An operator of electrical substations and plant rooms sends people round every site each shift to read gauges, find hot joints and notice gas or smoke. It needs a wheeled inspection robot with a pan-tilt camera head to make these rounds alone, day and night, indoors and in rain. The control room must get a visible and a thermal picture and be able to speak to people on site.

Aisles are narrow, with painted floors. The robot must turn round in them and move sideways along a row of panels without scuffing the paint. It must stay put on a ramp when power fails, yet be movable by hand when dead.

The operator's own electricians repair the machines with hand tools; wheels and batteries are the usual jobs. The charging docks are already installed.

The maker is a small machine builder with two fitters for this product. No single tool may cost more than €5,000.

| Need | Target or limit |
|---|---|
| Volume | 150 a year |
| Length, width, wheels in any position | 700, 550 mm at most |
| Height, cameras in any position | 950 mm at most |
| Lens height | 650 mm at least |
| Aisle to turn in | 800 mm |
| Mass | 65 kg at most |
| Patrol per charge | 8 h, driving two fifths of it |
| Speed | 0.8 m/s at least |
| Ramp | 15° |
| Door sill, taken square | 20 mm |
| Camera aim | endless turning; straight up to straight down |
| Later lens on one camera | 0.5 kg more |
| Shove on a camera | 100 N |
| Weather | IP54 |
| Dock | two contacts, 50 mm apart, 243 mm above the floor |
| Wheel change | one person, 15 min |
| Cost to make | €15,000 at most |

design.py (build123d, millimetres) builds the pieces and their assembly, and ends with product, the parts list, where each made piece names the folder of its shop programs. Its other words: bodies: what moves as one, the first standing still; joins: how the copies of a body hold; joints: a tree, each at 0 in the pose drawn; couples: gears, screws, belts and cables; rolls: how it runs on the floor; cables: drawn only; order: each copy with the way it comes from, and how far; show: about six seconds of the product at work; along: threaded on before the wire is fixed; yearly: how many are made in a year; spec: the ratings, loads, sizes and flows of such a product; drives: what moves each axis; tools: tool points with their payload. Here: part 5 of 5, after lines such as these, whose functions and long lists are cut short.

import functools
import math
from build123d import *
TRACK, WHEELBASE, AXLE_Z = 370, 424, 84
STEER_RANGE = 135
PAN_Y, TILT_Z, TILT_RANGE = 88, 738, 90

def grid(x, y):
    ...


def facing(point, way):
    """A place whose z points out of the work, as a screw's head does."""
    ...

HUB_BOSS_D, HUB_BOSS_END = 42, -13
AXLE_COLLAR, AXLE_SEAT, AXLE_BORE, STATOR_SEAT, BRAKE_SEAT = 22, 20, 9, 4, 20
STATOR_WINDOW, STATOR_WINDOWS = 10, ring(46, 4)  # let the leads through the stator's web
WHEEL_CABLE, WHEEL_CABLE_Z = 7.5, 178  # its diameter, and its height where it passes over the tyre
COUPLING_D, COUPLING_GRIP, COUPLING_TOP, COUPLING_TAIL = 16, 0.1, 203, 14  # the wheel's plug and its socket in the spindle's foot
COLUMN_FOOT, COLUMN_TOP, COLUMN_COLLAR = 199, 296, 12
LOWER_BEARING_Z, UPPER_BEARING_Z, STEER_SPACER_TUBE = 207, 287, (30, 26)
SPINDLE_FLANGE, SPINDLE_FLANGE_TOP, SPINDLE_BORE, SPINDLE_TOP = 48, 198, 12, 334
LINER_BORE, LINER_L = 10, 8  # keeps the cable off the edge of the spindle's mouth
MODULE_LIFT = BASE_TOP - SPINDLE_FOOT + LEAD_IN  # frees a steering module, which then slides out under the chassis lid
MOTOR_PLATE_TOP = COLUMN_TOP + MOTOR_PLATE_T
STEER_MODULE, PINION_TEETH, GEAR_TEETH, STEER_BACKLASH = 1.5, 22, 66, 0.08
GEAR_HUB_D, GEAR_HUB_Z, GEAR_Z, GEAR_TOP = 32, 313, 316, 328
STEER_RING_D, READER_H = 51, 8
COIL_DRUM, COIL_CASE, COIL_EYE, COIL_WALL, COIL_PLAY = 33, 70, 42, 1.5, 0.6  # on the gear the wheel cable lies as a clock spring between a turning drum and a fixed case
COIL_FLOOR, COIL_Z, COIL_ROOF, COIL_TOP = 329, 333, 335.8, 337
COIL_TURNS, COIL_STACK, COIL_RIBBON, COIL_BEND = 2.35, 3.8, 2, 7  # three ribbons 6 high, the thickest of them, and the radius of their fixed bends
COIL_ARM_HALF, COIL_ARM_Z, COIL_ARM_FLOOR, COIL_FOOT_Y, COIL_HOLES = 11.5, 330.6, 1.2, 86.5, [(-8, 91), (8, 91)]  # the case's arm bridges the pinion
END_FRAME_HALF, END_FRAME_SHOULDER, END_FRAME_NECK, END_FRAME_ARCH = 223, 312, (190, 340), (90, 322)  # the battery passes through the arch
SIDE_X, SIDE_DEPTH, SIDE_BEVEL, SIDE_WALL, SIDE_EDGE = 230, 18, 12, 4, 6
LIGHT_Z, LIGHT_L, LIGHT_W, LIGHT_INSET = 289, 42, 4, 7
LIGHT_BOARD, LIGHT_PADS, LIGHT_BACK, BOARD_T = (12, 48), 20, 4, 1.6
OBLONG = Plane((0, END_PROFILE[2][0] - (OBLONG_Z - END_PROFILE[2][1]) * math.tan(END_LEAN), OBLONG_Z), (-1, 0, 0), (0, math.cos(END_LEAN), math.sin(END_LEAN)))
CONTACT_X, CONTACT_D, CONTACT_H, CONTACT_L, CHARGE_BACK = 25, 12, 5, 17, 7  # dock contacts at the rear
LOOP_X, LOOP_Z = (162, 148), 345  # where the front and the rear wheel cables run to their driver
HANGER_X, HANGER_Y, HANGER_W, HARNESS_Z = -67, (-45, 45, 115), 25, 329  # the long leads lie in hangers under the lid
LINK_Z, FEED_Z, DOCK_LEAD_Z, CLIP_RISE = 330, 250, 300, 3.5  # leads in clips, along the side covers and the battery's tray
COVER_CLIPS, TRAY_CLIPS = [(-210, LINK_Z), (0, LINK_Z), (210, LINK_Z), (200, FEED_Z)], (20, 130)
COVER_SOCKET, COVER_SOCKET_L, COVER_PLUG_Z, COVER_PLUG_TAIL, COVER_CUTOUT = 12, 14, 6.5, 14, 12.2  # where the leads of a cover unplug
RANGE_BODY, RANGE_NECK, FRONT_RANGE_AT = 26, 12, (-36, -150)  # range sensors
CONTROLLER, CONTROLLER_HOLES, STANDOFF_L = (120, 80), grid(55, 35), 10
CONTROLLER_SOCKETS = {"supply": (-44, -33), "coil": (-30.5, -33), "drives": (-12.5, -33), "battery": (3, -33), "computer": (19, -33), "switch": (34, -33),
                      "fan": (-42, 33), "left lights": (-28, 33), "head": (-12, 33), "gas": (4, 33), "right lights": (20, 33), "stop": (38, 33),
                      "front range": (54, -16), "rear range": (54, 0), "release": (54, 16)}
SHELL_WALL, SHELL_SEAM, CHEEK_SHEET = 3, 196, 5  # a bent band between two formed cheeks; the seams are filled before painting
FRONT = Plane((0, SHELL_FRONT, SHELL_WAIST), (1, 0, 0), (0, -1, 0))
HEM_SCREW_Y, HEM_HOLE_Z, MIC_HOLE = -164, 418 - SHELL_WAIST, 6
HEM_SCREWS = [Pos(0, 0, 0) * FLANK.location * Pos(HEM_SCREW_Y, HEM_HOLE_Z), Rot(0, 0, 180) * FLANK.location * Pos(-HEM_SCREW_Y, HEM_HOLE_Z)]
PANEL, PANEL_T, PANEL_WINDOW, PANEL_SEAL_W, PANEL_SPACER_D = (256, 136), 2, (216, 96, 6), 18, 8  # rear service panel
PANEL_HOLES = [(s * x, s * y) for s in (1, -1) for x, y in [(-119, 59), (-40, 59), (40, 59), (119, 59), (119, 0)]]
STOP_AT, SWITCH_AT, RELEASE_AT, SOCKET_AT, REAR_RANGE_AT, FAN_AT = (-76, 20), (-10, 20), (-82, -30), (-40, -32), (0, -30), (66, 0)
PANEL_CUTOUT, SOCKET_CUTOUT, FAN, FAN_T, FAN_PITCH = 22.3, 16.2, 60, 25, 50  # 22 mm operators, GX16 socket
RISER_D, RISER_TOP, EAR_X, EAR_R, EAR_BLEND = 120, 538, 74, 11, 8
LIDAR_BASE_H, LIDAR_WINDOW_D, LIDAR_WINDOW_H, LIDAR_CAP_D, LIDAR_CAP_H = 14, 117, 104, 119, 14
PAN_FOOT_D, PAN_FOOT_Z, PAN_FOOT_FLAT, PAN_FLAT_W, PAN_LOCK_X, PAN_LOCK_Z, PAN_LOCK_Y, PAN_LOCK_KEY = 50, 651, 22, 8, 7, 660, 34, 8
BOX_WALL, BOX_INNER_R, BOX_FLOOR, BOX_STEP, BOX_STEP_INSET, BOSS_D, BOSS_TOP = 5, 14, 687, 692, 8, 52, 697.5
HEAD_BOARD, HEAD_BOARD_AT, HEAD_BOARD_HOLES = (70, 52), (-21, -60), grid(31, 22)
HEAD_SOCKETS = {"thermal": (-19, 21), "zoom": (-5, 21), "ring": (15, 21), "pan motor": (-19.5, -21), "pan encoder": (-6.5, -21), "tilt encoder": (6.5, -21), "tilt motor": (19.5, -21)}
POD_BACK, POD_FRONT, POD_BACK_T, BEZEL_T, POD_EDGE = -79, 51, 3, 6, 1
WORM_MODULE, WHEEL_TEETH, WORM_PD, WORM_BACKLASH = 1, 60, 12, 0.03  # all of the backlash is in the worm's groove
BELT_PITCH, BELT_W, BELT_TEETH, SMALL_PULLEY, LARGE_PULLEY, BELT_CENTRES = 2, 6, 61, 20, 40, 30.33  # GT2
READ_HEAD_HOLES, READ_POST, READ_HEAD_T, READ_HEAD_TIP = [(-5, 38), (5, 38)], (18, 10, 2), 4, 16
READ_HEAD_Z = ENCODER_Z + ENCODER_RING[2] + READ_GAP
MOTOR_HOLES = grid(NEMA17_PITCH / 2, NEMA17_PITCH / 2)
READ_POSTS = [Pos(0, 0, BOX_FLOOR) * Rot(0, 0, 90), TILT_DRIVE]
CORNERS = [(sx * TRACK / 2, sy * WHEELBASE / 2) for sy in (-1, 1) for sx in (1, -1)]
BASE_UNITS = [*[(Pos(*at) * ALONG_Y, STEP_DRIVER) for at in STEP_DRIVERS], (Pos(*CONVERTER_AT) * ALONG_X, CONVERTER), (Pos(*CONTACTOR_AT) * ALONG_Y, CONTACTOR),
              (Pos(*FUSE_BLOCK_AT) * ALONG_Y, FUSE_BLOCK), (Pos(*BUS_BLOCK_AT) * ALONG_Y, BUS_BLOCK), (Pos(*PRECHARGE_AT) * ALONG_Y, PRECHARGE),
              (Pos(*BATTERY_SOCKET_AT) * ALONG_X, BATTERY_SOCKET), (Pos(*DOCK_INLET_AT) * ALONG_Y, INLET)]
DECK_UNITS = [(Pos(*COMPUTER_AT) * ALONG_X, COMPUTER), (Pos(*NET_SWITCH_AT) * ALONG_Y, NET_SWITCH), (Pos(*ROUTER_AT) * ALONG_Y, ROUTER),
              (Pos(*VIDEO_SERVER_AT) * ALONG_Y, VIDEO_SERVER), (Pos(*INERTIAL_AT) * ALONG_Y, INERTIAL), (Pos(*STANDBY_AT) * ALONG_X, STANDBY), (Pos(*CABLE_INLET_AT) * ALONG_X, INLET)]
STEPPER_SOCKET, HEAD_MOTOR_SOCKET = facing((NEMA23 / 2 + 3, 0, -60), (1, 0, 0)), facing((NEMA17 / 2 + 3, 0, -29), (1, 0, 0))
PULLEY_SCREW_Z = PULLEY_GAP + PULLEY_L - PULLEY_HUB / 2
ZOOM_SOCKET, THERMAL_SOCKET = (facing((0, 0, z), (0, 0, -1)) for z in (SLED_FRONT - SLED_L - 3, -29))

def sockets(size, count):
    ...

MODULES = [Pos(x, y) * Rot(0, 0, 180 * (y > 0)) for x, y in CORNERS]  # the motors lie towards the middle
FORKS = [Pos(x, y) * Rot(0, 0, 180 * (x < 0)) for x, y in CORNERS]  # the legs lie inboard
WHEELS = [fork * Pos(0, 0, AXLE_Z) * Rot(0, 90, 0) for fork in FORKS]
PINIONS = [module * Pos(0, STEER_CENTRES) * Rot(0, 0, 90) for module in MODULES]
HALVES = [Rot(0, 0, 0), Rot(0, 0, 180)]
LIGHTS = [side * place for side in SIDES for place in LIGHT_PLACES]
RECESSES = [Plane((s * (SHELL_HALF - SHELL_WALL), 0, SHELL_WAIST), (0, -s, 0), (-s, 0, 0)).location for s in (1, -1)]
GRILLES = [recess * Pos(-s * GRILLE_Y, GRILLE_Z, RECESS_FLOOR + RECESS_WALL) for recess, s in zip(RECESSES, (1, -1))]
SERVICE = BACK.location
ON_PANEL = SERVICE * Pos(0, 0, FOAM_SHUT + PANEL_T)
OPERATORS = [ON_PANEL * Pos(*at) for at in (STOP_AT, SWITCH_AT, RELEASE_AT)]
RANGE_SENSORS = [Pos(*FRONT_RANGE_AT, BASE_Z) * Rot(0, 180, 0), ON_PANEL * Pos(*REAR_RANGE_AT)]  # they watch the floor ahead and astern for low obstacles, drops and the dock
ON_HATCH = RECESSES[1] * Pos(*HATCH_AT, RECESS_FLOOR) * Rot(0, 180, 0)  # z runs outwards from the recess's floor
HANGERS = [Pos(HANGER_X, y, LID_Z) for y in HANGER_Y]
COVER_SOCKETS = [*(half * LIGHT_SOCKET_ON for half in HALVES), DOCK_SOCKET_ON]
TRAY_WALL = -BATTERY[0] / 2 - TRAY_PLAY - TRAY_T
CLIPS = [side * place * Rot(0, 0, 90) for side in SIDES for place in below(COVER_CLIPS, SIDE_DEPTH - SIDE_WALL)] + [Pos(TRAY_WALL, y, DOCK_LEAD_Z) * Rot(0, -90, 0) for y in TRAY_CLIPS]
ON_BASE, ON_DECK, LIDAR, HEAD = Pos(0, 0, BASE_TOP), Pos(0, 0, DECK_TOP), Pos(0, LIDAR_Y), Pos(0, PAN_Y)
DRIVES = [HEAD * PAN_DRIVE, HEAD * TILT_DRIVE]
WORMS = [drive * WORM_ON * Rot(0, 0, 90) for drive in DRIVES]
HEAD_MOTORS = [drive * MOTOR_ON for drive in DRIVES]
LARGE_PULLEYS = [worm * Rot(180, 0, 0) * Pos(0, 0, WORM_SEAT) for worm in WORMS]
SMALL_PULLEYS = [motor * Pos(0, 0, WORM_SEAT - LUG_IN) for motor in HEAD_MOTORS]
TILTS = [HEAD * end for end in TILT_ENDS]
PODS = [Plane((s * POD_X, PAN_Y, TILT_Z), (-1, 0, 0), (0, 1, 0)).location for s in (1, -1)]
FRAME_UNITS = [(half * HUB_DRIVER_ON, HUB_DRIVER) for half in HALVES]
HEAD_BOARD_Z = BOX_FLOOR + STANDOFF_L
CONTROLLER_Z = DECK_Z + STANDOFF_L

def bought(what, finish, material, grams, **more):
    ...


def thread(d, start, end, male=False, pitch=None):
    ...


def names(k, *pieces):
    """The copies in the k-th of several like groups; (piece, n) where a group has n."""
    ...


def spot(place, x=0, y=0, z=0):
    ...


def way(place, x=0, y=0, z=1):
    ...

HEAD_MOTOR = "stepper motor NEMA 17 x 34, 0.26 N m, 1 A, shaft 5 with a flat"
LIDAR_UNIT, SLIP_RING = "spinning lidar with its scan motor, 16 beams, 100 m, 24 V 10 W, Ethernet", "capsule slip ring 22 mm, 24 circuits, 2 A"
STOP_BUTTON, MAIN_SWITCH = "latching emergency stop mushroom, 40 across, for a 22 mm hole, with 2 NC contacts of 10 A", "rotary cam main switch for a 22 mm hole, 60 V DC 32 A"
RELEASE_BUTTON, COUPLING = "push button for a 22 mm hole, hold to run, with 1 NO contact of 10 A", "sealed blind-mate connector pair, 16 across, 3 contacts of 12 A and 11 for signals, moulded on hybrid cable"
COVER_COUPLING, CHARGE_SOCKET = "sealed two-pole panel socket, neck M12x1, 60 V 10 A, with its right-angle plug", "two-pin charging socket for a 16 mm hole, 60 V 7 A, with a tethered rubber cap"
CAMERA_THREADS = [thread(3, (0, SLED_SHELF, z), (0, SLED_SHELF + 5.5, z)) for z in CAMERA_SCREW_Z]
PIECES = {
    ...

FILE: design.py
    "Standby battery": bought("buffer battery module 24 V 0.8 Ah 3 A, with charger, fuse, protection and thermistor", "#27508c paint", "cells in a plastic case", 190),
    "Computer": bought("fanless navigation computer 24 V 30 W, with CAN", "#3c3f44 paint", "aluminium", 1000),
    "Network switch": bought("Ethernet switch, 4 ports with 24 V power over Ethernet, 3 W", "#3c3f44 paint", "steel", 180),
    "Router": bought("5G and Wi-Fi router with built-in aerials, 24 V 6 W", "#3c3f44 paint", "aluminium", 200),
    "Video server": bought("two-channel video server 24 V 5 W", "#3c3f44 paint", "aluminium", 180),
    "Inertial unit": bought("inertial measurement unit 5 V, USB", "orange paint", "aluminium", 40),
    "Gas sensor": bought("gas, smoke and climate sensor block 24 V 2 W, RS-485", "grey plastic", "ABS", 110),
    "Speaker": bought("weatherproof voice loudspeaker in a sealed box 56 x 80, 8 ohm 3 W", "black plastic", "ABS", 70),
    "Range sensor": bought("time-of-flight range sensor with 64 zones, 65 degrees, 4 m, IP67, 24 V 1 W, RS-485, neck M16x1", "black plastic", "PC", 25, threads=[thread(16, (0, 0, -RANGE_NECK), (0, 0, -0.5), True, 1)]),
    "Microphone": bought("electret microphone in a holder 16 x 7", "black plastic", "ABS", 2),
    "Stop button": bought(STOP_BUTTON, "red plastic", "PA6", 28, threads=[thread(22, (0, 0, -13), (0, 0, -0.5), True, 1.5)]),
    "Stop button contacts": bought(STOP_BUTTON, "grey plastic", "PA6", 28),
    "Main switch": bought(MAIN_SWITCH, "black plastic", "PA6", 22, threads=[thread(22, (0, 0, -13), (0, 0, -0.5), True, 1.5)]),
    "Main switch contacts": bought(MAIN_SWITCH, "grey plastic", "PA6", 80),
    "Release button": bought(RELEASE_BUTTON, "yellow plastic", "PA6", 16, threads=[thread(22, (0, 0, -13), (0, 0, -0.5), True, 1.5)]),
    "Release button contacts": bought(RELEASE_BUTTON, "grey plastic", "PA6", 16),
    "Switch nut": bought("fixing nut M22x1.5, 26 across flats", "grey plastic", "PA6", 3, threads=[thread(22, (0, 0, 0), (0, 0, 4), pitch=1.5)]),
    "Charge socket": bought(CHARGE_SOCKET, "nickel", "zinc", 12, threads=[thread(16, (0, 0, -12), (0, 0, -0.5), True, 1)]),
    "Socket cap": bought(CHARGE_SOCKET, "black rubber", "rubber EPDM", 1.5),
    "Socket nut": bought("hex lock nut M16x1, 19 across flats, 2.5 high", "nickel", "brass", 2.5, threads=[thread(16, (0, 0, 0), (0, 0, 2.5), pitch=1)]),
    "Fan": bought("axial fan 60 x 60 x 25, 24 V 2 W, with M4 inserts", "black plastic", "PBT", 64, threads=[thread(4, (x, y, 0), (x, y, -12)) for x, y in grid(FAN_PITCH / 2, FAN_PITCH / 2)]),
    "Fan filter": bought("reticulated filter mat 61 x 6, 45 ppi, washable", "dark grey rubber", "foam", 0.6),
    "Hem filter": bought("self-adhesive strip of reticulated filter foam 15 x 6, 45 ppi, cut to length", "dark grey rubber", "foam", 5),
    "Lidar base": bought(LIDAR_UNIT, "#8b8e92 paint", "aluminium", 380),
    "Lidar rotor": bought(LIDAR_UNIT, "black plastic", "aluminium", 380),
    "Lidar window": bought(LIDAR_UNIT, "#141414 plastic", "PC", 130),
    "Lidar cap": bought(LIDAR_UNIT, "#a4a7ab paint", "aluminium", 140),
    "Grommet": bought("rubber grommet for a 20 mm hole, 20 x 15, 3 mm panel", "black rubber", "rubber", 2, flexible=True),
    "Slip ring": bought(SLIP_RING, "black plastic", "PBT", 32),
    "Head encoder ring": bought("absolute magnetic encoder ring 50 x 32 x 2, axial", "dark grey plastic", "steel", 14),
    "Read head": bought("absolute magnetic read head, 17 bit, 5 V", "green plastic", "FR4", 3),
    "Worm pulley": bought("GT2 pulley with a spacer nose, 40 teeth, bore 8", "aluminium", "aluminium 6061", 15, threads=[thread(3, (4, 0, PULLEY_SCREW_Z), (9, 0, PULLEY_SCREW_Z))]),
    "Motor pulley": bought("GT2 pulley with a spacer nose, 20 teeth, bore 5", "aluminium", "aluminium 6061", 6, threads=[thread(3, (2.5, 0, PULLEY_SCREW_Z), (8, 0, PULLEY_SCREW_Z))]),
    "Belt": bought(f"timing belt round-tooth 2 mm, 6 wide, endless, {BELT_TEETH * BELT_PITCH} long, {BELT_TEETH} teeth", "black rubber", "rubber", 0.9, flexible=True),
    "Head motor": bought(HEAD_MOTOR, "black paint", "laminated steel", 216, threads=[thread(3, (x, y, 0), (x, y, -4.5)) for x, y in MOTOR_HOLES]),
    "Head motor shaft": bought(HEAD_MOTOR, "steel", "stainless steel 303", 4),
    "Board spacer": bought("hexagon standoff M3 x 10, male-female, 5.5 across flats, brass", "brass", "brass", 2, threads=[thread(3, (0, 0, 0), (0, 0, -6), True), thread(3, (0, 0, STANDOFF_L), (0, 0, STANDOFF_L - 6))]),
    "Zoom camera": bought("zoom camera block 1920 x 1080, 30 x, 12 V 4 W", "black paint", "aluminium", 260, threads=CAMERA_THREADS),
    "Thermal camera": bought("thermal camera core 384 x 288 with lens, 12 V 2 W", "black paint", "aluminium", 170, threads=CAMERA_THREADS),
    "Glass window": bought("coated glass window 44 x 2", "clear", "glass", 8),
    "Germanium window": bought("germanium window 44 x 2", "#2b2633 glass", "germanium", 16),
}

CORNER_NAMES = ["front right", "front left", "rear right", "rear left"]
BODIES, JOINTS, COUPLES, DRIVEN, JOINS, ORDER = {"chassis": ["Base plate-1"]}, [], [], [], [], []
RUNNING_GEAR = []  # goes in, and comes out for service, with the body whole on a stand


def hinge(name, on, moves, place, axis=None, span=None):
    JOINTS.append({"name": name, "type": "hinge", "on": on, "moves": moves, "at": spot(place), "axis": axis or way(place), **({"range": [-span, span]} if span else {})})


def join(kind, k, *pairs):
    JOINS.extend([*names(k, a, b), kind] for a, b in pairs)


def step(copies, direction=None, travel=150):
    return {"put": copies, **({"from": direction, "travel": travel} if direction else {})}


def group(name, *steps):
    return {"group": name, "steps": list(steps)}


def rings(name, number):
    return [f"{name} inner ring-{number}", f"{name} outer ring-{number}"]


TOP, BOTTOM, AHEAD, BEHIND, RIGHT, LEFT = [0, 0, 1], [0, 0, -1], [0, -1, 0], [0, 1, 0], [1, 0, 0], [-1, 0, 0]
ORDER.append(step(["Base plate-1"]))
for k, corner in enumerate(CORNER_NAMES):
    n = functools.partial(names, k)
    BODIES[f"{corner} fork"] = n("Steering spindle", ("Steering bearing inner ring", 2), "Steering gear", "Gear key", "Spindle nut", "Steering stop pin", "Steering encoder ring", "Fork crown", "Fork leg", "Axle cap",
                                 ("Crown screw", 4), ("Leg screw", 2), ("Axle cap screw", 2), "Axle", "Axle key", "Hub stator", "Hub winding", "Hub sensor board", "Wheel brake field",
                                 "Inboard bearing inner ring", "Outboard bearing inner ring", "Brake circlip", "Cable potting", "Float shim", "Brake shim", "Wheel socket", "Wheel plug", "Spindle liner", "Steering spacer",
                                 "Plug holder", ("Holder screw", 2), "Coil hub")
    BODIES[f"{corner} hub"] = n("Tyre", "Hub drum", "Inner hub cover", "Outer hub cover", ("Inner hub screw", 6), ("Outer hub screw", 6), "Hub magnet ring", "Hub encoder ring", "Wheel brake armature",
                                "Inboard bearing outer ring", "Outboard bearing outer ring", "Hub seal", ("Armature screw", 3))
    BODIES[f"{corner} steering motor"] = n("Steering motor shaft", "Steering pinion", "Pinion set screw")
    hinge(f"{corner} steering", "chassis", f"{corner} fork", MODULES[k] * Pos(0, 0, LOWER_BEARING_Z), span=STEER_RANGE)
    hinge(f"{corner} wheel", f"{corner} fork", f"{corner} hub", WHEELS[k], RIGHT)
    hinge(f"{corner} pinion", "chassis", f"{corner} steering motor", PINIONS[k] * Pos(0, 0, COLUMN_TOP))
    COUPLES.append({"follows": f"{corner} pinion", "drive": f"{corner} steering", "ratio": -GEAR_TEETH / PINION_TEETH, "between": n("Steering pinion", "Steering gear")})
    DRIVEN += [{"joint": f"{corner} steering", "by": n("Steering motor", "Steering motor shaft"), "rated": 8, "peak": 13, "speed": 90, "brake": False},
               {"joint": f"{corner} wheel", "by": n("Hub stator", "Hub magnet ring"), "rated": 5, "peak": 10, "speed": 684, "brake": True}]
    join("press", k, ("Hub stator", "Axle"), ("Wheel socket", "Steering spindle"), ("Spindle liner", "Steering spindle"), ("Hub seal", "Inner hub cover"),
         ("Inboard bearing outer ring", "Inner hub cover"), ("Outboard bearing outer ring", "Outer hub cover"), ("Steering seal", "Steering column"), ("Steering stop pin", "Steering gear"))
    join("snap", k, ("Brake circlip", "Axle"))
    join("glue", k, ("Tyre", "Hub drum"), ("Hub magnet ring", "Hub drum"), ("Hub encoder ring", "Inner hub cover"), ("Cable potting", "Axle"), ("Wheel plug", "Plug holder"), ("Coil hub", "Steering gear"))
    JOINS += [[copy, *n("Steering column"), "press"] for copy in n(("Steering bearing outer ring", 2))]
    out, inward = way(WHEELS[k]), way(WHEELS[k], z=-1)
    ORDER += [
        group(f"{corner} inner cover", step(n("Inner hub cover")), step(n("Hub seal"), out, 40), step(rings("Inboard bearing", k + 1), out, 40), step(n("Hub encoder ring"), out, 40)),
        group(f"{corner} outer cover", step(n("Outer hub cover")), step(rings("Outboard bearing", k + 1), inward, 40), step(n("Wheel brake armature"), inward, 40), step(n(("Armature screw", 3)), inward, 20)),
        group(f"{corner} drum", step(n("Hub drum")), step(n("Hub magnet ring"), out, 60), step(n("Tyre"), out, 80)),
        group(f"{corner} hub wheel", step(n("Axle")), step(n("Float shim"), inward, 80), step([f"@{corner} inner cover"], inward, 80),
              {"put": n("Cable potting"), "in_place": "poured"},  # the cable's bare end is fed in only now, and afterwards soldered to the stator
              step(n("Axle key"), BOTTOM, 20), step(n("Hub stator", "Hub winding", "Hub sensor board"), out, 80), step(n("Wheel brake field"), out, 50), step(n("Brake circlip"), out, 20),
              step([f"@{corner} drum"], out, 100), step(n(("Inner hub screw", 6)), inward, 20), step(n("Brake shim"), out, 20), step([f"@{corner} outer cover"], out, 50), step(n(("Outer hub screw", 6)), out, 20)),
        group(f"{corner} leg", step([f"@{corner} hub wheel"]), step(n("Fork leg"), TOP, 100), step(n("Axle cap"), BOTTOM, 90), step(n(("Axle cap screw", 2)), BOTTOM, 30),
              step(n("Plug holder"), out, 60), step(n(("Holder screw", 2)), TOP, 25), step(n("Wheel plug"), TOP, 15)),
        group(f"{corner} gear", step(n("Steering gear")), step(n("Steering stop pin"), BOTTOM, 30)),
        group(f"{corner} motor", step(n("Motor plate")), step(n("Steering motor", "Steering motor shaft"), BOTTOM, 50), step(n(("Gearbox screw", 4)), TOP, 20), step(n("Steering pinion"), TOP, 40),
              step(n("Pinion set screw"), way(PINIONS[k], 1, 0, 0), 30), step(n(("Steering stop screw", 2)), TOP, 20)),
        group(f"{corner} column", step(n("Steering column")), step(rings("Steering bearing", 2 * k + 1), BOTTOM, 40), step(n("Steering seal"), BOTTOM, 30), step(n("Steering spindle"), BOTTOM, 160),
              step(n("Steering spacer"), TOP, 130),
              step(rings("Steering bearing", 2 * k + 2), TOP, 60), step([f"@{corner} motor"], TOP, 140), step(n(("Motor plate screw", 4)), TOP, 30), step(n("Steering encoder ring"), TOP, 50),
              step(n("Steering encoder reader"), TOP, 40), step(n(("Reader screw", 2)), TOP, 20), step(n("Gear key"), way(MODULES[k], 1, 0, 0), 60), step([f"@{corner} gear"], TOP, 40), step(n("Spindle nut"), TOP, 20),
              step(n("Spindle liner"), TOP, 20), step(n("Wheel socket"), BOTTOM, 40), step(n("Coil hub"), TOP, 20), step(n("Coil case"), TOP, 40), step(n(("Coil case screw", 2)), TOP, 45))]
    RUNNING_GEAR += [
        {"put": [f"@{corner} column"], "path": [[0, 0, MODULE_LIFT], way(MODULES[k], 0, -200, 0)]}, step(n(("Column screw", 4)), BOTTOM, 40),
        step(n("Fork crown"), BOTTOM, 30), step(n(("Crown screw", 4)), BOTTOM, 40), step([f"@{corner} leg"], BOTTOM, 60), step(n(("Leg screw", 2)), inward, 30)]

one = functools.partial(names, 0)
ORDER += [step(one("Range sensor"), BOTTOM, 30), step(one("Socket nut"), TOP, 15), step(one(("Steering driver", 4), "Converter", "Contactor", "Precharge unit", "Fuse block", "Bus block", "Battery socket", "Inlet diode"), TOP),
          step(one(("Base unit screw", 2 * len(BASE_UNITS))), TOP, 15)]
for k, side in enumerate(("right", "left")):
    n, out, inward = functools.partial(names, k), (RIGHT, LEFT)[k], (LEFT, RIGHT)[k]
    JOINS += [[copy, *n("Side frame"), "press"] for copy in n(("Frame nut", 3), ("Foot nut", 3), ("Cover standoff", 4))]
    ORDER += [group(f"{side} frame", step(n("Side frame")), step(n(("Frame nut", 3)), BOTTOM, 15), step(n(("Foot nut", 3)), TOP, 15), step(n(("Cover standoff", 4)), inward, 30),
                    step(n("Cover socket"), out, 20), step(n("Cover socket nut"), inward, 20)),
              step([f"@{side} frame"], out, 80), step(n(("Frame screw", 3)), BOTTOM, 20)]
    RUNNING_GEAR += [step(n(("Tie screw", 6)), out, 20), step(n("Hub driver"), out, 60), step(n(("Hub driver screw", 2)), out, 20)]
    join("glue", k, ("Side flange", "Side cover"), ("Side gasket", "Side flange"))
for k, (end, out) in enumerate((("rear", BEHIND), ("front", AHEAD))):
    n = functools.partial(names, k)
    JOINS += [[copy, *n("End frame"), "press"] for copy in n(("End frame nut", 4))] + [[*n("Lid gasket"), ("Rear cover-1", "End cover-1")[k], "glue"], [*n("Chin gasket"), "Base plate-1", "glue"]]
    fittings = [] if k else [step(one(("Rear cover nut", 4)), AHEAD, 15), step(["Cover socket-3"], out, 20), step(["Cover socket nut-3"], AHEAD, 20)]
    RUNNING_GEAR += [group(f"{end} end frame", step(n("End frame")), step(n(("End frame nut", 4)), TOP, 15), *fittings), step([f"@{end} end frame"], out, 50), step(names(k + 2, ("Tie screw", 6)), out, 20),
                     step(n(("End frame screw", 4)), BOTTOM, 20), step(n("Chin gasket"), out, 15)]
JOINS += [[copy, "Chassis lid-1", "glue"] for copy in one(("Cable duct", 2), ("Cable hanger", len(HANGERS)))]
JOINS += [[copy, "Rear cover-1", "glue"] for copy in one(("Cover bracket", 2), "Charge block")]
JOINS += [[copy, "Service panel-1", "glue"] for copy in one(("Panel spacer", len(PANEL_HOLES)))]
JOINS += [[f"Cable clip-{i + 1}", ("Side cover-1", "Side cover-2", "Battery tray-1")[i // len(COVER_CLIPS)], "glue"] for i in range(len(CLIPS))]
JOINS += [[f"Shell strap-{k + 1}", skin, "glue"] for k, side in enumerate(("Right", "Left")) for skin in ("Upper shell-1", f"{side} shell cheek-1")]
for sheet, *clinched in (("Deck", ("Board standoff", 4), ("Deck nut", 6)), ("Lidar bracket", ("Riser nut", 4)), ("Rear frame", ("Panel nut", len(PANEL_HOLES))), ("Hatch frame", ("Hatch nut", 6)),
                         ("End frame", ("Rear cover nut", 4))):
    JOINS += [[copy, f"{sheet}-1", "press"] for copy in one(*clinched)]
JOINS += [[f"Light lens-{i + 1}", f"Side cover-{i // 2 + 1}", "glue"] for i in range(4)] + [[f"Light board-{i + 1}", f"Light lens-{i + 1}", "glue"] for i in range(4)]
JOINS += [["Front insert-1", "End cover-1", "glue"], ["Grommet-1", "Lidar bracket-1", "snap"]]
join("glue", 0, ("Right shell cheek", "Upper shell"), ("Left shell cheek", "Upper shell"), ("Drip rail", "Upper shell"), ("Right recess panel", "Right shell cheek"), ("Left recess panel", "Left shell cheek"),
     ("Gas sensor", "Right recess panel"), ("Speaker", "Left recess panel"),
     ("Microphone", "Upper shell"), ("Top cap", "Head lid"), ("Glass window", "Pod bezel"), ("Hatch frame", "Left recess panel"), ("Hem filter", "Deck"), ("Hatch gasket", "Hatch"), ("Panel gasket", "Service panel"))
JOINS += [["Germanium window-1", "Pod bezel-2", "glue"]]
ORDER += [
    group("tray", step(one("Battery tray")), step(one(("Cable clip", len(CLIPS)))[-len(TRAY_CLIPS):], LEFT, 15)), step(["@tray"], TOP, 160), step(one(("Tray screw", 2)), TOP, 15),
    group("lid", step(one("Chassis lid")), step(one(("Cable hanger", len(HANGERS))), BOTTOM, 15)), step(["@lid"], TOP, 30)]
COVERS = [  # the side and rear covers are each plugged in on a slack lead before they go on
    group("front cover", step(one("End cover")), step(one("Front insert"), way(HALVES[1] * OBLONG.location, z=-1), 60), step(["Lid gasket-2"], TOP, 15)),
    step(["@front cover"], AHEAD, 60), step(one(("End cover screw", 3)), BOTTOM, 15)]
for k, side in enumerate(("right", "left")):
    n, out, inward = functools.partial(names, k), (RIGHT, LEFT)[k], (LEFT, RIGHT)[k]
    COVERS += [group(f"{side} cover", step(n("Side cover")), step(n("Side flange"), inward, 15), step(n("Side gasket"), inward, 15), step(n(("Light lens", 2)), inward, 25), step(n(("Light board", 2)), inward, 10),
                     step(n(("Cable clip", len(COVER_CLIPS))), inward, 25)),
               step(n("Cover plug"), out, 20), step([f"@{side} cover"], out, 40), step(n(("Side cover screw", 4)), out, 20)]
into_rear = way(OBLONG.location, z=-1)
COVERS += [
    step(one("Battery"), BEHIND, 340), step(one(("Battery screw", 2)), BOTTOM, 20),
    group("rear cover", step(one("Rear cover")), step(one("Charge block"), into_rear, 60), step(one(("Charge contact", 2)), way(OBLONG.location), 30), step(one(("Contact nut", 2)), into_rear, 20),
          step(one(("Cover bracket", 2)), AHEAD, 60), step(["Lid gasket-1"], TOP, 15)),
    step(["Cover plug-3"], BEHIND, 20), step(["@rear cover"], BEHIND, 60), step(one(("Rear cover screw", 4)), BEHIND, 45)]
back, into_back = way(SERVICE), way(SERVICE, z=-1)
ORDER += [
    step(one(("Rail", 2), ("Cable duct", 2)), TOP, 30), step(one(("Rail sleeve", 6)), TOP, 30),
    group("deck", step(one("Deck")), step(one(("Board standoff", 4), ("Deck nut", 6), "Hem filter"), BOTTOM, 15), step(one(("Post", 4)), TOP, 30), step(one(("Cross rail", 2)), BOTTOM, 15), step(one(("Post screw", 4)), BOTTOM, 45)),
    step(["@deck"], TOP, 30), step(one(("Rail screw", 6)), TOP, 50),
    group("lidar bracket", step(one("Lidar bracket")), step(one(("Riser nut", 4)), BOTTOM, 10), step(one("Grommet"), TOP, 15)), group("rear frame", step(one("Rear frame")), step(one(("Panel nut", len(PANEL_HOLES))), into_back, 10)),
    step(one("Computer", "Network switch", "Router", "Video server", "Inertial unit", "Standby battery", "Controller board") + ["Inlet diode-2", "@lidar bracket", "@rear frame"], TOP, 260),
    step(one(("Deck unit screw", 2 * len(DECK_UNITS)), ("Controller screw", 4), ("Bracket screw", 6)), TOP, 15), step(one("Head plate"), TOP, 20), step(one(("Head plate screw", 4)), TOP, 25),
    group("hatch frame", step(one("Hatch frame")), step(one(("Hatch nut", 6)), way(RECESSES[1]), 10)),
    group("right recess", step(one("Right recess panel")), step(one("Gas sensor"), way(RECESSES[0]), 30)),
    group("left recess", step(one("Left recess panel")), step(["Speaker-1", "@hatch frame"], way(RECESSES[1]), 30)),
    group("right cheek", step(one("Right shell cheek")), step(["@right recess"], LEFT, 80)), group("left cheek", step(one("Left shell cheek")), step(["@left recess"], RIGHT, 80)),
    group("shell", step(one("Upper shell")), step(["Shell strap-1"], RIGHT, 30), step(["Shell strap-2"], LEFT, 30), step(["@right cheek"], RIGHT, 40), step(["@left cheek"], LEFT, 40),
          step(one("Drip rail"), back, 20), {"put": one("Microphone"), "path": [way(FRONT.location, z=-20), [0, 0, -70]]}),
    step(["@shell"], TOP, 270), *[step([f"Hem screw-{k + 1}"], way(HEM_SCREWS[k]), 15) for k in (0, 1)],
    step(one("Riser gasket", "Pedestal gasket"), TOP, 160), step(one("Lidar riser", "Pedestal"), TOP, 160), step(one(("Bonded seal ring", 4), ("Bonded seal lip", 4)), TOP, 20),
    step(one(("Riser screw", 4), ("Pedestal screw", 4)), TOP, 70),
    step(one("Lidar base", "Lidar rotor", "Lidar window", "Lidar cap"), TOP, 160), step(one(("Lidar screw", 2)), TOP, 30), *RUNNING_GEAR]
COVERS += [  # last of all, once the leads of lidar and head have been plugged in through these two openings
    group("hatch", step(one("Hatch")), step(one("Hatch gasket"), way(ON_HATCH, z=-1), 10)), step(["@hatch"], way(ON_HATCH), 40), step(one(("Hatch screw", 6)), way(ON_HATCH), 40),
    group("service panel", step(one("Service panel")), step(one("Panel gasket"), into_back, 10), step(one(("Panel spacer", len(PANEL_HOLES))), into_back, 10),
          step(one("Stop button", "Main switch", "Release button", "Charge socket", "Socket cap") + ["Range sensor-2"], back, 25),
          step(one(("Switch nut", 3)) + ["Socket nut-2", "Socket nut-3"], into_back, 20), step(one("Stop button contacts", "Main switch contacts", "Release button contacts", "Fan"), into_back, 20),
          step(one("Fan filter"), back, 15), step(one("Fan hood"), back, 15), step(one(("Fan screw", 4)), back, 35)),
    step(["@service panel"], back, 60), step(one(("Panel screw", len(PANEL_HOLES))), back, 15)]

BODIES["lidar rotor"] = one("Lidar rotor")

hinge("lidar", "chassis", "lidar rotor", LIDAR * Pos(0, 0, RISER_TOP + LIDAR_BASE_H))
DRIVEN.append({"joint": "lidar", "by": one("Lidar base", "Lidar rotor"), "rated": 0.02, "peak": 0.05, "speed": 3600, "brake": False})  # the unit's own scan motor, which the computer only starts and stops
BODIES["head"] = one("Head box", "Lid cord", "Head lid", "Top cap", ("Head lid screw", 4), ("Pan bearing outer ring", 2), "Pan seal", ("Read head post", 2), ("Read head", 2), ("Read head screw", 4), ("Read post screw", 4),
                     ("Worm bracket", 2), ("Pan drive screw", 2), ("Tilt drive screw", 2), ("Worm bearing outer ring", 4), ("Belt", 2), ("Head motor", 2), ("Head motor screw", 8), ("Board spacer", 4), "Head board",
                     ("Head board screw", 4), ("Tilt bearing cap", 2), ("Tilt cap screw", 6), ("Tilt bearing outer ring", 2), ("Tilt seal", 2), ("Tilt stop screw", 2))
BODIES["pods"] = ["Worm wheel-2", "Wheel key-2", "Head encoder ring-2", "Tilt stop screw-3"] + one(
    "Tilt shaft", "Tilt spacer", "Wheel set screw", ("Tilt bearing inner ring", 2), ("Pod flange", 2), ("Pod flange screw", 8), ("Flange set screw", 2), "Right pod", "Left pod", ("Pod back", 2), ("Pod back screw", 4), ("Pod bezel", 2),
    ("Bezel screw", 8), ("Camera sled", 2), ("Sled screw", 8), "Zoom camera", "Thermal camera", ("Camera screw", 4), "Glass window", "Germanium window")
hinge("pan", "chassis", "head", HEAD * Pos(0, 0, BOX_FLOOR))
hinge("tilt", "head", "pods", TILTS[0], span=TILT_RANGE)
for k, (axis, speed) in enumerate((("pan", 30), ("tilt", 40))):
    n, drive = functools.partial(names, k), DRIVES[k]
    BODIES[f"{axis} worm"] = n("Worm", ("Worm bearing inner ring", 2), "Worm nut", "Worm pulley", "Pulley set screw")
    BODIES[f"{axis} motor"] = n("Head motor shaft", "Motor pulley") + [f"Pulley set screw-{k + 3}"]
    hinge(f"{axis} worm", "head", f"{axis} worm", WORMS[k])
    hinge(f"{axis} motor", "head", f"{axis} motor", HEAD_MOTORS[k], way(WORMS[k]))
    COUPLES += [{"follows": f"{axis} worm", "drive": axis, "ratio": WHEEL_TEETH, "between": n("Worm", "Worm wheel")},
                {"follows": f"{axis} motor", "drive": f"{axis} worm", "between": n("Motor pulley", "Worm pulley"), "belt": f"Belt-{k + 1}"}]
    DRIVEN.append({"joint": axis, "by": n("Head motor", "Head motor shaft"), "rated": 3, "peak": 5, "speed": speed, "brake": False})  # at 0.5 A the motor stalls at 6 N m, which spares the teeth
    join("glue", k, ("Head encoder ring", "Worm wheel"))
    join("press", k, ("Tilt bearing outer ring", "Tilt bearing cap"), ("Tilt seal", "Tilt bearing cap"))
    JOINS += [[f"Pan bearing outer ring-{k + 1}", "Head box-1", "press"]]
    JOINS += [[f"Worm bearing {part} ring-{2 * k + i}", *n(seat), "press"] for i in (1, 2) for part, seat in (("inner", "Worm"), ("outer", "Worm bracket"))]
    tail, nose, post = way(drive, 1, 0, 0), way(drive, -1, 0, 0), HEAD * READ_POSTS[k]
    ORDER += [
        group(f"{axis} drive", step(n("Worm bracket")), step(n("Worm"), tail, 80), step(rings("Worm bearing", 2 * k + 1), tail, 20), step(rings("Worm bearing", 2 * k + 2), nose, 30), step(n("Worm nut"), tail, 15),
              {"put": n("Head motor", "Head motor shaft"), "path": [way(drive, 3, 0, 0), way(drive, 0, -50, 0)]}, step(n(("Head motor screw", 4)), nose, 30), step(n("Worm pulley", "Motor pulley"), nose, 30),
              step([f"Pulley set screw-{k + 1}"], way(LARGE_PULLEYS[k], 1, 0, 0), 20), step([f"Pulley set screw-{k + 3}"], way(SMALL_PULLEYS[k], 1, 0, 0), 20),
              {"put": n("Belt"), "in_place": "wound"}),  # the endless belt goes on together with its two pulleys
        group(f"{axis} wheel", step(n("Worm wheel")), step(n("Head encoder ring"), way(drive), 10)),
        group(f"{axis} read head", step(n("Read head post")), step(n("Read head"), way(post), 15), step(n(("Read head screw", 2)), way(post), 15))]
join("press", 0, ("Pan seal", "Head box"))
for k, (side, sleeve_name, camera, window) in enumerate((("right", "Right pod", "Zoom camera", "Glass window"), ("left", "Left pod", "Thermal camera", "Germanium window"))):
    n, inward = functools.partial(names, k), (LEFT, RIGHT)[k]
    ORDER += [group(f"{side} camera", step(n("Pod bezel")), step(one(window), AHEAD, 20), step(n("Camera sled"), AHEAD, 20), step(n(("Sled screw", 4)), AHEAD, 15), step(one(camera), AHEAD, 110), step(n(("Camera screw", 2)), BOTTOM, 25)),
              group(f"{side} pod", step(one(sleeve_name)), step(n("Pod flange"), inward, 20), step(n(("Pod flange screw", 4)) + ["Tilt stop screw-3"] * k, inward, 25), step(n("Pod back"), AHEAD, 20),
                    step(n(("Pod back screw", 2)), inward, 25), step([f"@{side} camera"], BEHIND, 110), step(n(("Bezel screw", 4)), BEHIND, 20))]
lift = [0, 0, 100]
ORDER += [
    group("tilt shaft", step(one("Tilt shaft")), step(["Wheel key-2"], TOP, 15)), group("head lid", step(one("Head lid")), step(one("Top cap"), TOP, 15)),
    group("head", step(one("Head box")), step(rings("Pan bearing", 1), BOTTOM, 30), step(one("Pan seal"), BOTTOM, 20), step(one("Pan post"), BOTTOM, 70), step(one("Post O-ring"), BOTTOM, 30),
          step(one("Pan spacer"), TOP, 90), step(rings("Pan bearing", 2), TOP, 90),
          {"put": ["Wheel key-1"], "path": [[-10, 0, 0], lift]}, step(["@pan wheel"], TOP, 90), step(one("Pan nut"), TOP, 70),
          {"put": ["@pan drive"], "path": [[0, 2.4, 0], lift]}, step(one(("Pan drive screw", 2)), BOTTOM, 50), step(["@pan read head"], TOP, 100), step(one(("Read post screw", 2)), BOTTOM, 50),
          step(one(("Board spacer", 4)), TOP, 100), step(one("Head board"), TOP, 90), step(one(("Head board screw", 4)), TOP, 90),
          # The crimped leads of the slip ring, and later those of the cameras, pass their bores singly; their plug housings go on in the open box.
          step(one("Slip ring"), BOTTOM, 30), step(one(("Slip ring screw", 3)), BOTTOM, 50),
          {"put": ["Tilt bearing cap-1"], "path": [[-6, 0, 0], lift]}, {"put": ["Tilt bearing cap-2"], "path": [[6, 0, 0], lift]},
          step(names(0, ("Tilt cap screw", 3)), RIGHT, 20), step(names(1, ("Tilt cap screw", 3)) + one(("Tilt stop screw", 2)), LEFT, 20),
          {"put": ["@tilt drive"], "path": [[-3, 0, 0], lift]}, step(one(("Tilt drive screw", 2)), RIGHT, 20), {"put": ["@tilt wheel"], "path": [[0, 6.5, 0], lift]}, step(["@tilt shaft"], RIGHT, 170), step(one("Tilt spacer"), RIGHT, 40),
          step(rings("Tilt bearing", 1), RIGHT, 40), step(rings("Tilt bearing", 2), LEFT, 40), step(["Tilt seal-1"], RIGHT, 30), step(["Tilt seal-2"], LEFT, 30),
          step(["@tilt read head"], TOP, 60), step(names(1, ("Read post screw", 2)), RIGHT, 20),
          step(["@right pod"], RIGHT, 40), step(["@left pod"], LEFT, 40), step(one(("Flange set screw", 2)), BOTTOM, 60), step(one("Wheel set screw"), TOP, 30),
          step(one("Lid cord"), TOP, 15), step(["@head lid"], TOP, 40), step(one(("Head lid screw", 4)), TOP, 30)),
    step(["@head"], TOP, 80), step(one(("Pan lock screw", 2)), BEHIND, 50), *COVERS]


# ================================================================ cables
BEND = 3.05  # radius, in cable diameters


def drawn(d, through, finish="black rubber"):
    return {"d": d, "finish": finish, "through": [[body, [round(v, 2) for v in point], [round(v, 4) for v in along]] for body, point, along in through]}


def cable(d, stations, finish="black rubber"):
    """Runs straight from station to station (body, point), with a bend at each."""
    ways = [(b - a).normalized() for (_, a), (_, b) in zip(stations, stations[1:])]
    through = [(*stations[0], ways[0])]
    for (body, corner), into, onward in zip(stations[1:], ways, ways[1:]):
        reach = BEND * d * math.tan(math.radians(into.get_angle(onward)) / 2)
        through += [(body, corner - into * reach, into), (body, corner + onward * reach, onward)]
    through.append((*stations[-1], ways[-1]))
    apart = [b for a, b in zip(through, through[1:]) if (a[1] - b[1]).length > 0.5]
    return drawn(d, [through[0], *apart], finish)


def lead(d, start, route, end, finish="black rubber", body="chassis"):
    """From socket to socket. Each word of the route goes to new coordinates (x12,y-30) or names the body that carries what follows."""
    here, stations = start.position, [(body, start.position)]
    for word in route.split():
        if word in BODIES:
            body = word
            continue
        goal = {"x": here.X, "y": here.Y, "z": here.Z, **{part[0]: float(part[1:]) for part in word.split(",")}}
        here = Vector(*goal.values())
        stations.append((body, here))
    out = Vector(way(end))
    corner = end.position + out * (here - end.position).dot(out)
    return cable(d, [*stations, *([(body, corner)] if (corner - here).length > 0.5 else []), (body, end.position)], finish)


JACKET_TOP, JACKET_Y = GEAR_Z, COIL_FOOT_Y + COIL_WALL  # between these two places the wheel cable's cores lie side by side as ribbons


def coil_lead(k):
    """Over the spindle's mouth to the drum, clockwise round the coil, and out along the case's arm."""
    fork, steps = f"{CORNER_NAMES[k]} fork", 20
    inner, outer, top = (COIL_DRUM + COIL_STACK) / 2, (COIL_CASE - COIL_STACK) / 2, SPINDLE_TOP + 1.1 + COIL_RIBBON / 2
    lead_in, lead_out = (math.asin(COIL_BEND / r) for r in (inner - COIL_BEND, outer + COIL_BEND))
    start = 90 + math.degrees(lead_out) + 360 * COIL_TURNS
    mouth, aside, rise = Rot(0, 0, start + 90 + math.degrees(lead_in)), COIL_RIBBON - LINER_BORE / 2, (outer - inner) / (2 * math.pi * COIL_TURNS)
    places = [(fork, Pos(0, 0, JACKET_TOP), TOP), (fork, mouth * Pos(aside, 0, top - COIL_BEND), TOP), (fork, mouth * Pos(aside + COIL_BEND, 0, top), RIGHT),
              (fork, mouth * Pos(COIL_BEND / math.tan(lead_in), 0, top), RIGHT), (fork, Rot(0, 0, start + 90) * Pos(inner, 0, top), AHEAD)]
    for i in range(steps + 1):
        r = inner + (outer - inner) * i / steps
        places.append((fork if i < steps / 2 else "chassis", Rot(0, 0, start - 360 * COIL_TURNS * i / steps) * Pos(r, 0, COIL_Z), Vector(rise, -r).normalized()))
    places += [("chassis", Pos(0, y, COIL_Z), BEHIND) for y in (COIL_BEND / math.tan(lead_out), JACKET_Y)]
    return drawn(COIL_RIBBON, [(body, (MODULES[k] * place).position, way(MODULES[k] * place, *along)) for body, place, along in places], POWER)


def wheel_leads(k, end):
    """From the stator through the axle and up the leg to the plug; the brake's lead through the stator's web; from the socket up the spindle, with which it turns;
    the coil; and on to the driver's far plug, which leaves slack to draw the driver out."""
    fork, (x, y) = f"{CORNER_NAMES[k]} fork", CORNERS[k]
    way_up = [(-1, AXLE_Z + 30), (-1, AXLE_Z), (-50, AXLE_Z), (-50, 113.5), (-38, 134), (-38, WHEEL_CABLE_Z), (-COUPLING_TAIL, WHEEL_CABLE_Z)]
    loop = f"y{math.copysign(102, y)} x{math.copysign(LOOP_X[y > 0], x)},y{math.copysign(66, y)},z{LOOP_Z} y{-math.copysign(19, y)}"
    return [cable(WHEEL_CABLE, [(fork, (FORKS[k] * Pos(u, 0, z)).position) for u, z in way_up]),
            cable(3, [(fork, (WHEELS[k] * Pos(*STATOR_WINDOWS[1], z)).position) for z in (BRAKE_SEAT, HUB_BOSS_END + 0.5 + BOARD_T)]),
            cable(WHEEL_CABLE, [(fork, Vector(x, y, z)) for z in (COUPLING_TOP, JACKET_TOP)]), coil_lead(k), lead(WHEEL_CABLE, MODULES[k] * Pos(0, JACKET_Y, COIL_Z), loop, end)]


def light_leads(k):
    """Both belong to the cover and lie outside the frame: from light to light, and from the first light in a slack loop to the plug."""
    s, (fed, last), wall = (1, -1)[k], LIGHT_PLUGS[2 * k:2 * k + 2], SIDE_X + SIDE_DEPTH - SIDE_WALL - CLIP_RISE
    clear = s * (END_FRAME_HALF - 7)
    link = f"x{clear} z{LINK_Z} y{s * 256} x{s * wall} y{-s * 256} x{clear} y{last[0].position.Y:.2f}"
    return [lead(2.5, fed[1], link, last[0]), lead(2.5, fed[0], f"x{clear} y{s * 273},z{FEED_Z} x{s * wall} y{s * 40}", COVER_PLUGS[k])]


def plugs(place, size, count):
    return [place * Pos(*point) for point in sockets(size, count)]


TURNED_OVER, POWER, DATA = Rot(180, 0, 0), "#d9661a rubber", "#2f62a8 rubber"
HUB_PLUGS = [plugs(*unit, 3) for unit in FRAME_UNITS]
*STEP_PLUGS, CONVERTER_PLUGS, CONTACTOR_PLUGS, FUSE_PLUGS, BUS_PLUGS, PRECHARGE_PLUGS, BATTERY_PLUGS, DOCK_INLET_PLUGS = (
    plugs(ON_BASE * place, size, count) for (place, size), count in zip(BASE_UNITS, (4, 4, 4, 4, 2, 4, 6, 6, 1, 2, 2)))
COMPUTER_PLUGS, NET_PLUGS, ROUTER_PLUGS, VIDEO_PLUGS, INERTIAL_PLUGS, STANDBY_PLUGS, CABLE_INLET_PLUGS = (
    plugs(ON_DECK * place, size, count) for (place, size), count in zip(DECK_UNITS, (5, 5, 1, 2, 1, 2, 2)))
COVER_PLUGS = [place * facing((COVER_PLUG_TAIL, 0, COVER_PLUG_Z), RIGHT) for place in COVER_SOCKETS]
FRAME_PLUGS = [place * Pos(0, 0, -COVER_SOCKET_L) * TURNED_OVER for place in COVER_SOCKETS]
MOTOR_PLUGS = [pinion * Pos(0, 0, COLUMN_TOP) * STEPPER_SOCKET for pinion in PINIONS]
READER_PLUGS = [module * facing((math.copysign(13, x * y), -41, MOTOR_PLATE_TOP + READER_H / 2), (x * y, 0, 0)) for module, (x, y) in zip(MODULES, CORNERS)]  # on its inboard side
LIGHT_PLUGS = [[light * Pos(LIGHT_W / 2 - LIGHT_INSET - LIGHT_BOARD[0] / 2, s * LIGHT_PADS, -LIGHT_BACK - BOARD_T) * TURNED_OVER for s in (-1, 1)] for light in LIGHTS]
DOCK_PLUGS = [OBLONG.location * Pos(s * CONTACT_X, 0, -CONTACT_L) * TURNED_OVER for s in (-1, 1)]
STOP_PLUG, SWITCH_PLUG, RELEASE_PLUG = (place * Pos(0, 0, -47) * TURNED_OVER for place in OPERATORS)
RANGE_PLUGS = [place * Pos(0, 0, -RANGE_NECK) * TURNED_OVER for place in RANGE_SENSORS]
RING_PLUGS = [HEAD * Pos(x, 0, PAN_FOOT_Z - 40) * TURNED_OVER for x in (-4, 4)]
READ_PLUGS = [HEAD * post * facing((READ_POST[0] / 2, 23, READ_HEAD_Z + READ_HEAD_T / 2), RIGHT) for post in READ_POSTS]
BOARD = {name: HEAD * Pos(*at, CONTROLLER_Z + BOARD_T) for name, at in CONTROLLER_SOCKETS.items()}
IN_HEAD = {name: HEAD * Pos(*HEAD_BOARD_AT) * Pos(*at, HEAD_BOARD_Z + BOARD_T) for name, at in HEAD_SOCKETS.items()}
CABLES = [
    # head
    lead(4, HEAD * Pos(0, 0, PAN_FOOT_Z + 9), "z725", IN_HEAD["ring"], body="head"),
    lead(4, IN_HEAD["zoom"], "z775 y88 pods x6 z738 x87 y27", PODS[0] * ZOOM_SOCKET, DATA, "head"),
    lead(4, IN_HEAD["thermal"], "z766 y88 pods x-6 z738 x-87 y40", PODS[1] * THERMAL_SOCKET, DATA, "head"),
    lead(3, HEAD_MOTORS[0] * HEAD_MOTOR_SOCKET, "z750 x-33 y30", IN_HEAD["pan motor"], body="head"),
    lead(3, HEAD_MOTORS[1] * HEAD_MOTOR_SOCKET, "x6", IN_HEAD["tilt motor"], body="head"),
    lead(2.5, READ_PLUGS[0], "y106 x-50 y36", IN_HEAD["pan encoder"], DATA, "head"),
    lead(2.5, READ_PLUGS[1], "z755 y12", IN_HEAD["tilt encoder"], DATA, "head"),
    # supply
    lead(8, BATTERY_PLUGS[0], "z290.5", FUSE_PLUGS[5], POWER),
    lead(8, FUSE_PLUGS[0], f"z{HARNESS_Z + 4} y164 x-5,y168 z450 y112", SWITCH_PLUG, POWER),
    lead(7, FUSE_PLUGS[2], "z286", CONTACTOR_PLUGS[1], POWER),
    lead(7, CONTACTOR_PLUGS[2], "z286 x54", BUS_PLUGS[3], POWER),
    lead(4, CONTACTOR_PLUGS[3], "z277", PRECHARGE_PLUGS[0], POWER),
    lead(5, FUSE_PLUGS[1], "z271 x-94 y-232", CONVERTER_PLUGS[0], POWER),
    lead(5, CONVERTER_PLUGS[1], "z344 y-130 x8 z444 y14", BOARD["supply"], POWER),
    lead(5, FUSE_PLUGS[4], f"z305 x-53,y-72,z{HARNESS_Z + 2.5} y152 x9,y160 z428", CABLE_INLET_PLUGS[0], POWER),
    lead(5, ON_PANEL * Pos(*SOCKET_AT, -12) * TURNED_OVER, "y180", CABLE_INLET_PLUGS[1], POWER),
    lead(5, DOCK_INLET_PLUGS[0], f"z270 x{TRAY_WALL - CLIP_RISE},y155,z{DOCK_LEAD_Z} y-85", FUSE_PLUGS[3], POWER),
    lead(5, FRAME_PLUGS[2], "y240", DOCK_INLET_PLUGS[1], POWER),
    lead(3.5, DOCK_PLUGS[0], "y265.5,z239.2 x70 y273.5,z300 x-54", Pos(0, 0, 1.8) * COVER_PLUGS[2], "red rubber"),
    lead(3.5, DOCK_PLUGS[1], "y260,z238.5 x64 y273.5,z294 x-48", Pos(0, 0, -1.8) * COVER_PLUGS[2]),
    # drives
    *wheel_leads(0, HUB_PLUGS[0][2]), *wheel_leads(1, HUB_PLUGS[1][0]), *wheel_leads(2, HUB_PLUGS[0][0]), *wheel_leads(3, HUB_PLUGS[1][2]),
    lead(8, BUS_PLUGS[5], "z272 x106,y-70,z300", HUB_PLUGS[0][1], POWER),
    lead(8, BUS_PLUGS[2], "z310 x-8", HUB_PLUGS[1][1], POWER),
    lead(4, MOTOR_PLUGS[0], "y-90 z261", STEP_PLUGS[1][1]),
    lead(4, MOTOR_PLUGS[1], "y-68 z261", STEP_PLUGS[0][1]),
    lead(4, MOTOR_PLUGS[2], "y90 z261", STEP_PLUGS[3][2]),
    lead(4, MOTOR_PLUGS[3], "y69 z261", STEP_PLUGS[2][2]),
    lead(6, STEP_PLUGS[1][3], "z256", STEP_PLUGS[3][0], POWER),
    lead(6, STEP_PLUGS[0][3], "z256", STEP_PLUGS[2][0], POWER),
    lead(6, BUS_PLUGS[4], "z263", STEP_PLUGS[1][2], POWER),
    lead(6, BUS_PLUGS[1], "z272 x-40 y-66 x-84", STEP_PLUGS[0][2], POWER),
    lead(3, READER_PLUGS[0], "x100 z270 y-84", STEP_PLUGS[1][0], DATA),
    lead(3, READER_PLUGS[1], "x-102 z262 y-104", STEP_PLUGS[0][0], DATA),
    lead(3, READER_PLUGS[2], "x100 z253 y104", STEP_PLUGS[3][3], DATA),
    lead(3, READER_PLUGS[3], "x-130 x-104,y244 z253 y104", STEP_PLUGS[2][3], DATA),
    # control
    lead(6, BUS_PLUGS[0], "z263 x6,y-146 z451 y22", BOARD["drives"]),
    lead(4, CONTACTOR_PLUGS[0], "z346 x-7,y-144 z451 x-26,y-112", BOARD["coil"]),
    lead(3, BATTERY_PLUGS[1], "z345 x-4,y-130 z449 y32 z411", BOARD["battery"], DATA),
    lead(3, RANGE_PLUGS[0], "z330 x-15,y-140 z474 y72", BOARD["front range"], DATA),
    lead(3, RANGE_PLUGS[1], "y190 x30 y88", BOARD["rear range"], DATA),
    lead(4, STOP_PLUG, "y160 x38", BOARD["stop"], "yellow rubber"),
    lead(4, STANDBY_PLUGS[1], "z472 x30", RELEASE_PLUG, "yellow rubber"),
    lead(4, STANDBY_PLUGS[0], "z480 y104", BOARD["release"], "yellow rubber"),
    lead(2.5, ON_PANEL * Pos(FAN_AT[0] - 18, FAN_AT[1] - 26, -PANEL_T - FAN_T) * TURNED_OVER, "y133", BOARD["fan"]),
    lead(3, GRILLES[0] * Pos(0, 0, 24), "x22 y121 z425", BOARD["gas"], DATA),
    lead(2.5, FRAME_PLUGS[0], "x98 z345 x12,y172 z410", BOARD["right lights"]),
    lead(2.5, FRAME_PLUGS[1], f"x-98 z345 x-46 y-62,z{HARNESS_Z + 1.3} y135 x-4,y153 z410", BOARD["left lights"]),
    *light_leads(0), *light_leads(1),
    lead(4, RING_PLUGS[0], "z598", BOARD["head"]),
    lead(4, BOARD["computer"], "z460 y-70", COMPUTER_PLUGS[2]),
    lead(3, BOARD["switch"], "z443 y2", NET_PLUGS[4]),
    # sensors and network
    lead(4, RING_PLUGS[1], "z528 y140", VIDEO_PLUGS[1], DATA),
    lead(5, VIDEO_PLUGS[0], "z445", NET_PLUGS[3], DATA),
    lead(5, COMPUTER_PLUGS[4], "z463 x130", NET_PLUGS[1], DATA),
    lead(5, ROUTER_PLUGS[0], "z465", NET_PLUGS[2], DATA),
    lead(6, LIDAR * Pos(0, 0, RISER_TOP - 12) * TURNED_OVER, "z462 y-112 x120", NET_PLUGS[0], DATA),
    lead(3, INERTIAL_PLUGS[0], "z425 x-90 z457", COMPUTER_PLUGS[0], DATA),
    lead(3, GRILLES[1] * Pos(0, 0, 24), "x-59 y120 z460", COMPUTER_PLUGS[1]),
    lead(2.5, FRONT.location * Pos(0, HEM_HOLE_Z, -SHELL_WALL - 7) * TURNED_OVER, "y-103 z458", COMPUTER_PLUGS[3]),
]
STEERING = [f"{corner} steering" for corner in CORNER_NAMES]
product = {
    "name": "Wheeled inspection robot with pan-tilt camera",
    "yearly": 150,
    "pieces": PIECES,
    "bodies": BODIES,
    "joins": JOINS,  # hub covers, rails, tilt caps, pod ends, flanges and the lidar's foot are screwed down on sealant, which isn't drawn
    "joints": JOINTS,
    "couples": COUPLES,
    "drives": DRIVEN,
    "rolls": {"along": AHEAD, "wheels": [[f"{corner} wheel", f"Tyre-{k + 1}"] for k, corner in enumerate(CORNER_NAMES)]},
    "tools": [{"on": "Right pod-1", "at": spot(PODS[0], z=POD_FRONT + BEZEL_T), "payload_kg": 0.5}],  # the cameras that are drawn are its whole load; this is room for a larger lens
    # 48 V 25 Ah battery with a 40 A fuse inside it, blind-mate socket, fuse block with 30 A, main switch:
    #   contactor 50 A, bridged by the precharge unit until the bus is up; bus block:
    #     a 15 A fuse for each hub driver, which is set to 10 A a wheel, and a 7.5 A fuse for each pair of steering drivers; their cables carry CAN and safe torque off as well
    #   10 A fuse, converter, 24 V 8 A to the controller board:
    #     stop button, contact 1, 1 A fuse: switched outputs for the contactor's coil and the precharge relay, 0.1 A each; through the slip ring, the pan and tilt drivers' supply, 0.4 A
    #     stop button, contact 2, 3 A fuse: safe torque off of all six drivers; a switched output, bus block, hub drivers, wheel cables, four power-off brakes, 2.4 A
    #     the contactor's mirror contact comes back to the board, which doesn't start again if it has stuck
    #     computer 1.3 A (it feeds and reads inertial unit, microphone and loudspeaker); gas sensor and two range sensors, 0.1 A each, with RS-485 and a TVS array at each socket; battery's protection board on CAN
    #     network switch 1 A, which feeds lidar, router and video server over their Ethernet cables
    #     switched outputs: fan 0.1 A, two pairs of corner lights 0.1 A
    #     slip ring, head board 1 A: its logic, 12 V 0.5 A and a two-way serial line for both cameras, 5 V for both read heads
    #     the standby battery's charger; while the release button is held, that battery lifts the brakes through a diode, so that a dead robot can be pushed
    # Wheel cable: 3 x 1 mm2 for the phases, two cores for the brake, nine for Hall sensors, encoder and thermistor. It is nowhere twisted: 380 mm of it lie in the coil,
    # which has 2.8 turns when tight and 1.9 when slack, or 300 degrees for the 277 between the stops, and bends no tighter than 9 thicknesses.
    # It parts in the crown, so that wheel and leg come off by the two leg screws; at the driver's end its small plugs are staggered and pass the spindle's bore one by one.
    # Each steering motor and its encoder: a cable each to the corner's driver.
    # Dock contacts and charging socket, 54.6 V 7 A: each through an inlet module of its own (10 A fuse, diode, bleed resistor), then the fuse block's diode.
    # So neither is live while the other charges, and two diodes stand between either and the pack.
    "cables": CABLES,
    "order": ORDER,
    "show": [{"move": {"roll": 600, "lidar": 720}, "seconds": 1.5}, {"move": {"pan": 180, "tilt": 35, "lidar": 1440}, "seconds": 1.5}, {"move": {"pan": 120, "tilt": -60, "lidar": 1800}, "seconds": 1},
             {"move": dict(zip(STEERING, (-49, 49, 49, -49))), "seconds": 0.8}, {"move": dict.fromkeys(STEERING, 90), "seconds": 0.8}, {"move": {**dict.fromkeys(STEERING, 0), "pan": 0, "tilt": 0}, "seconds": 1.2}],
    # 83 W at a stop with the brakes shut and 187 W under way; a patrol drives for two fifths of its time
    "spec": {"grams": 62000, "volts": 48, "watts": 125, "run_hours": 8},
}
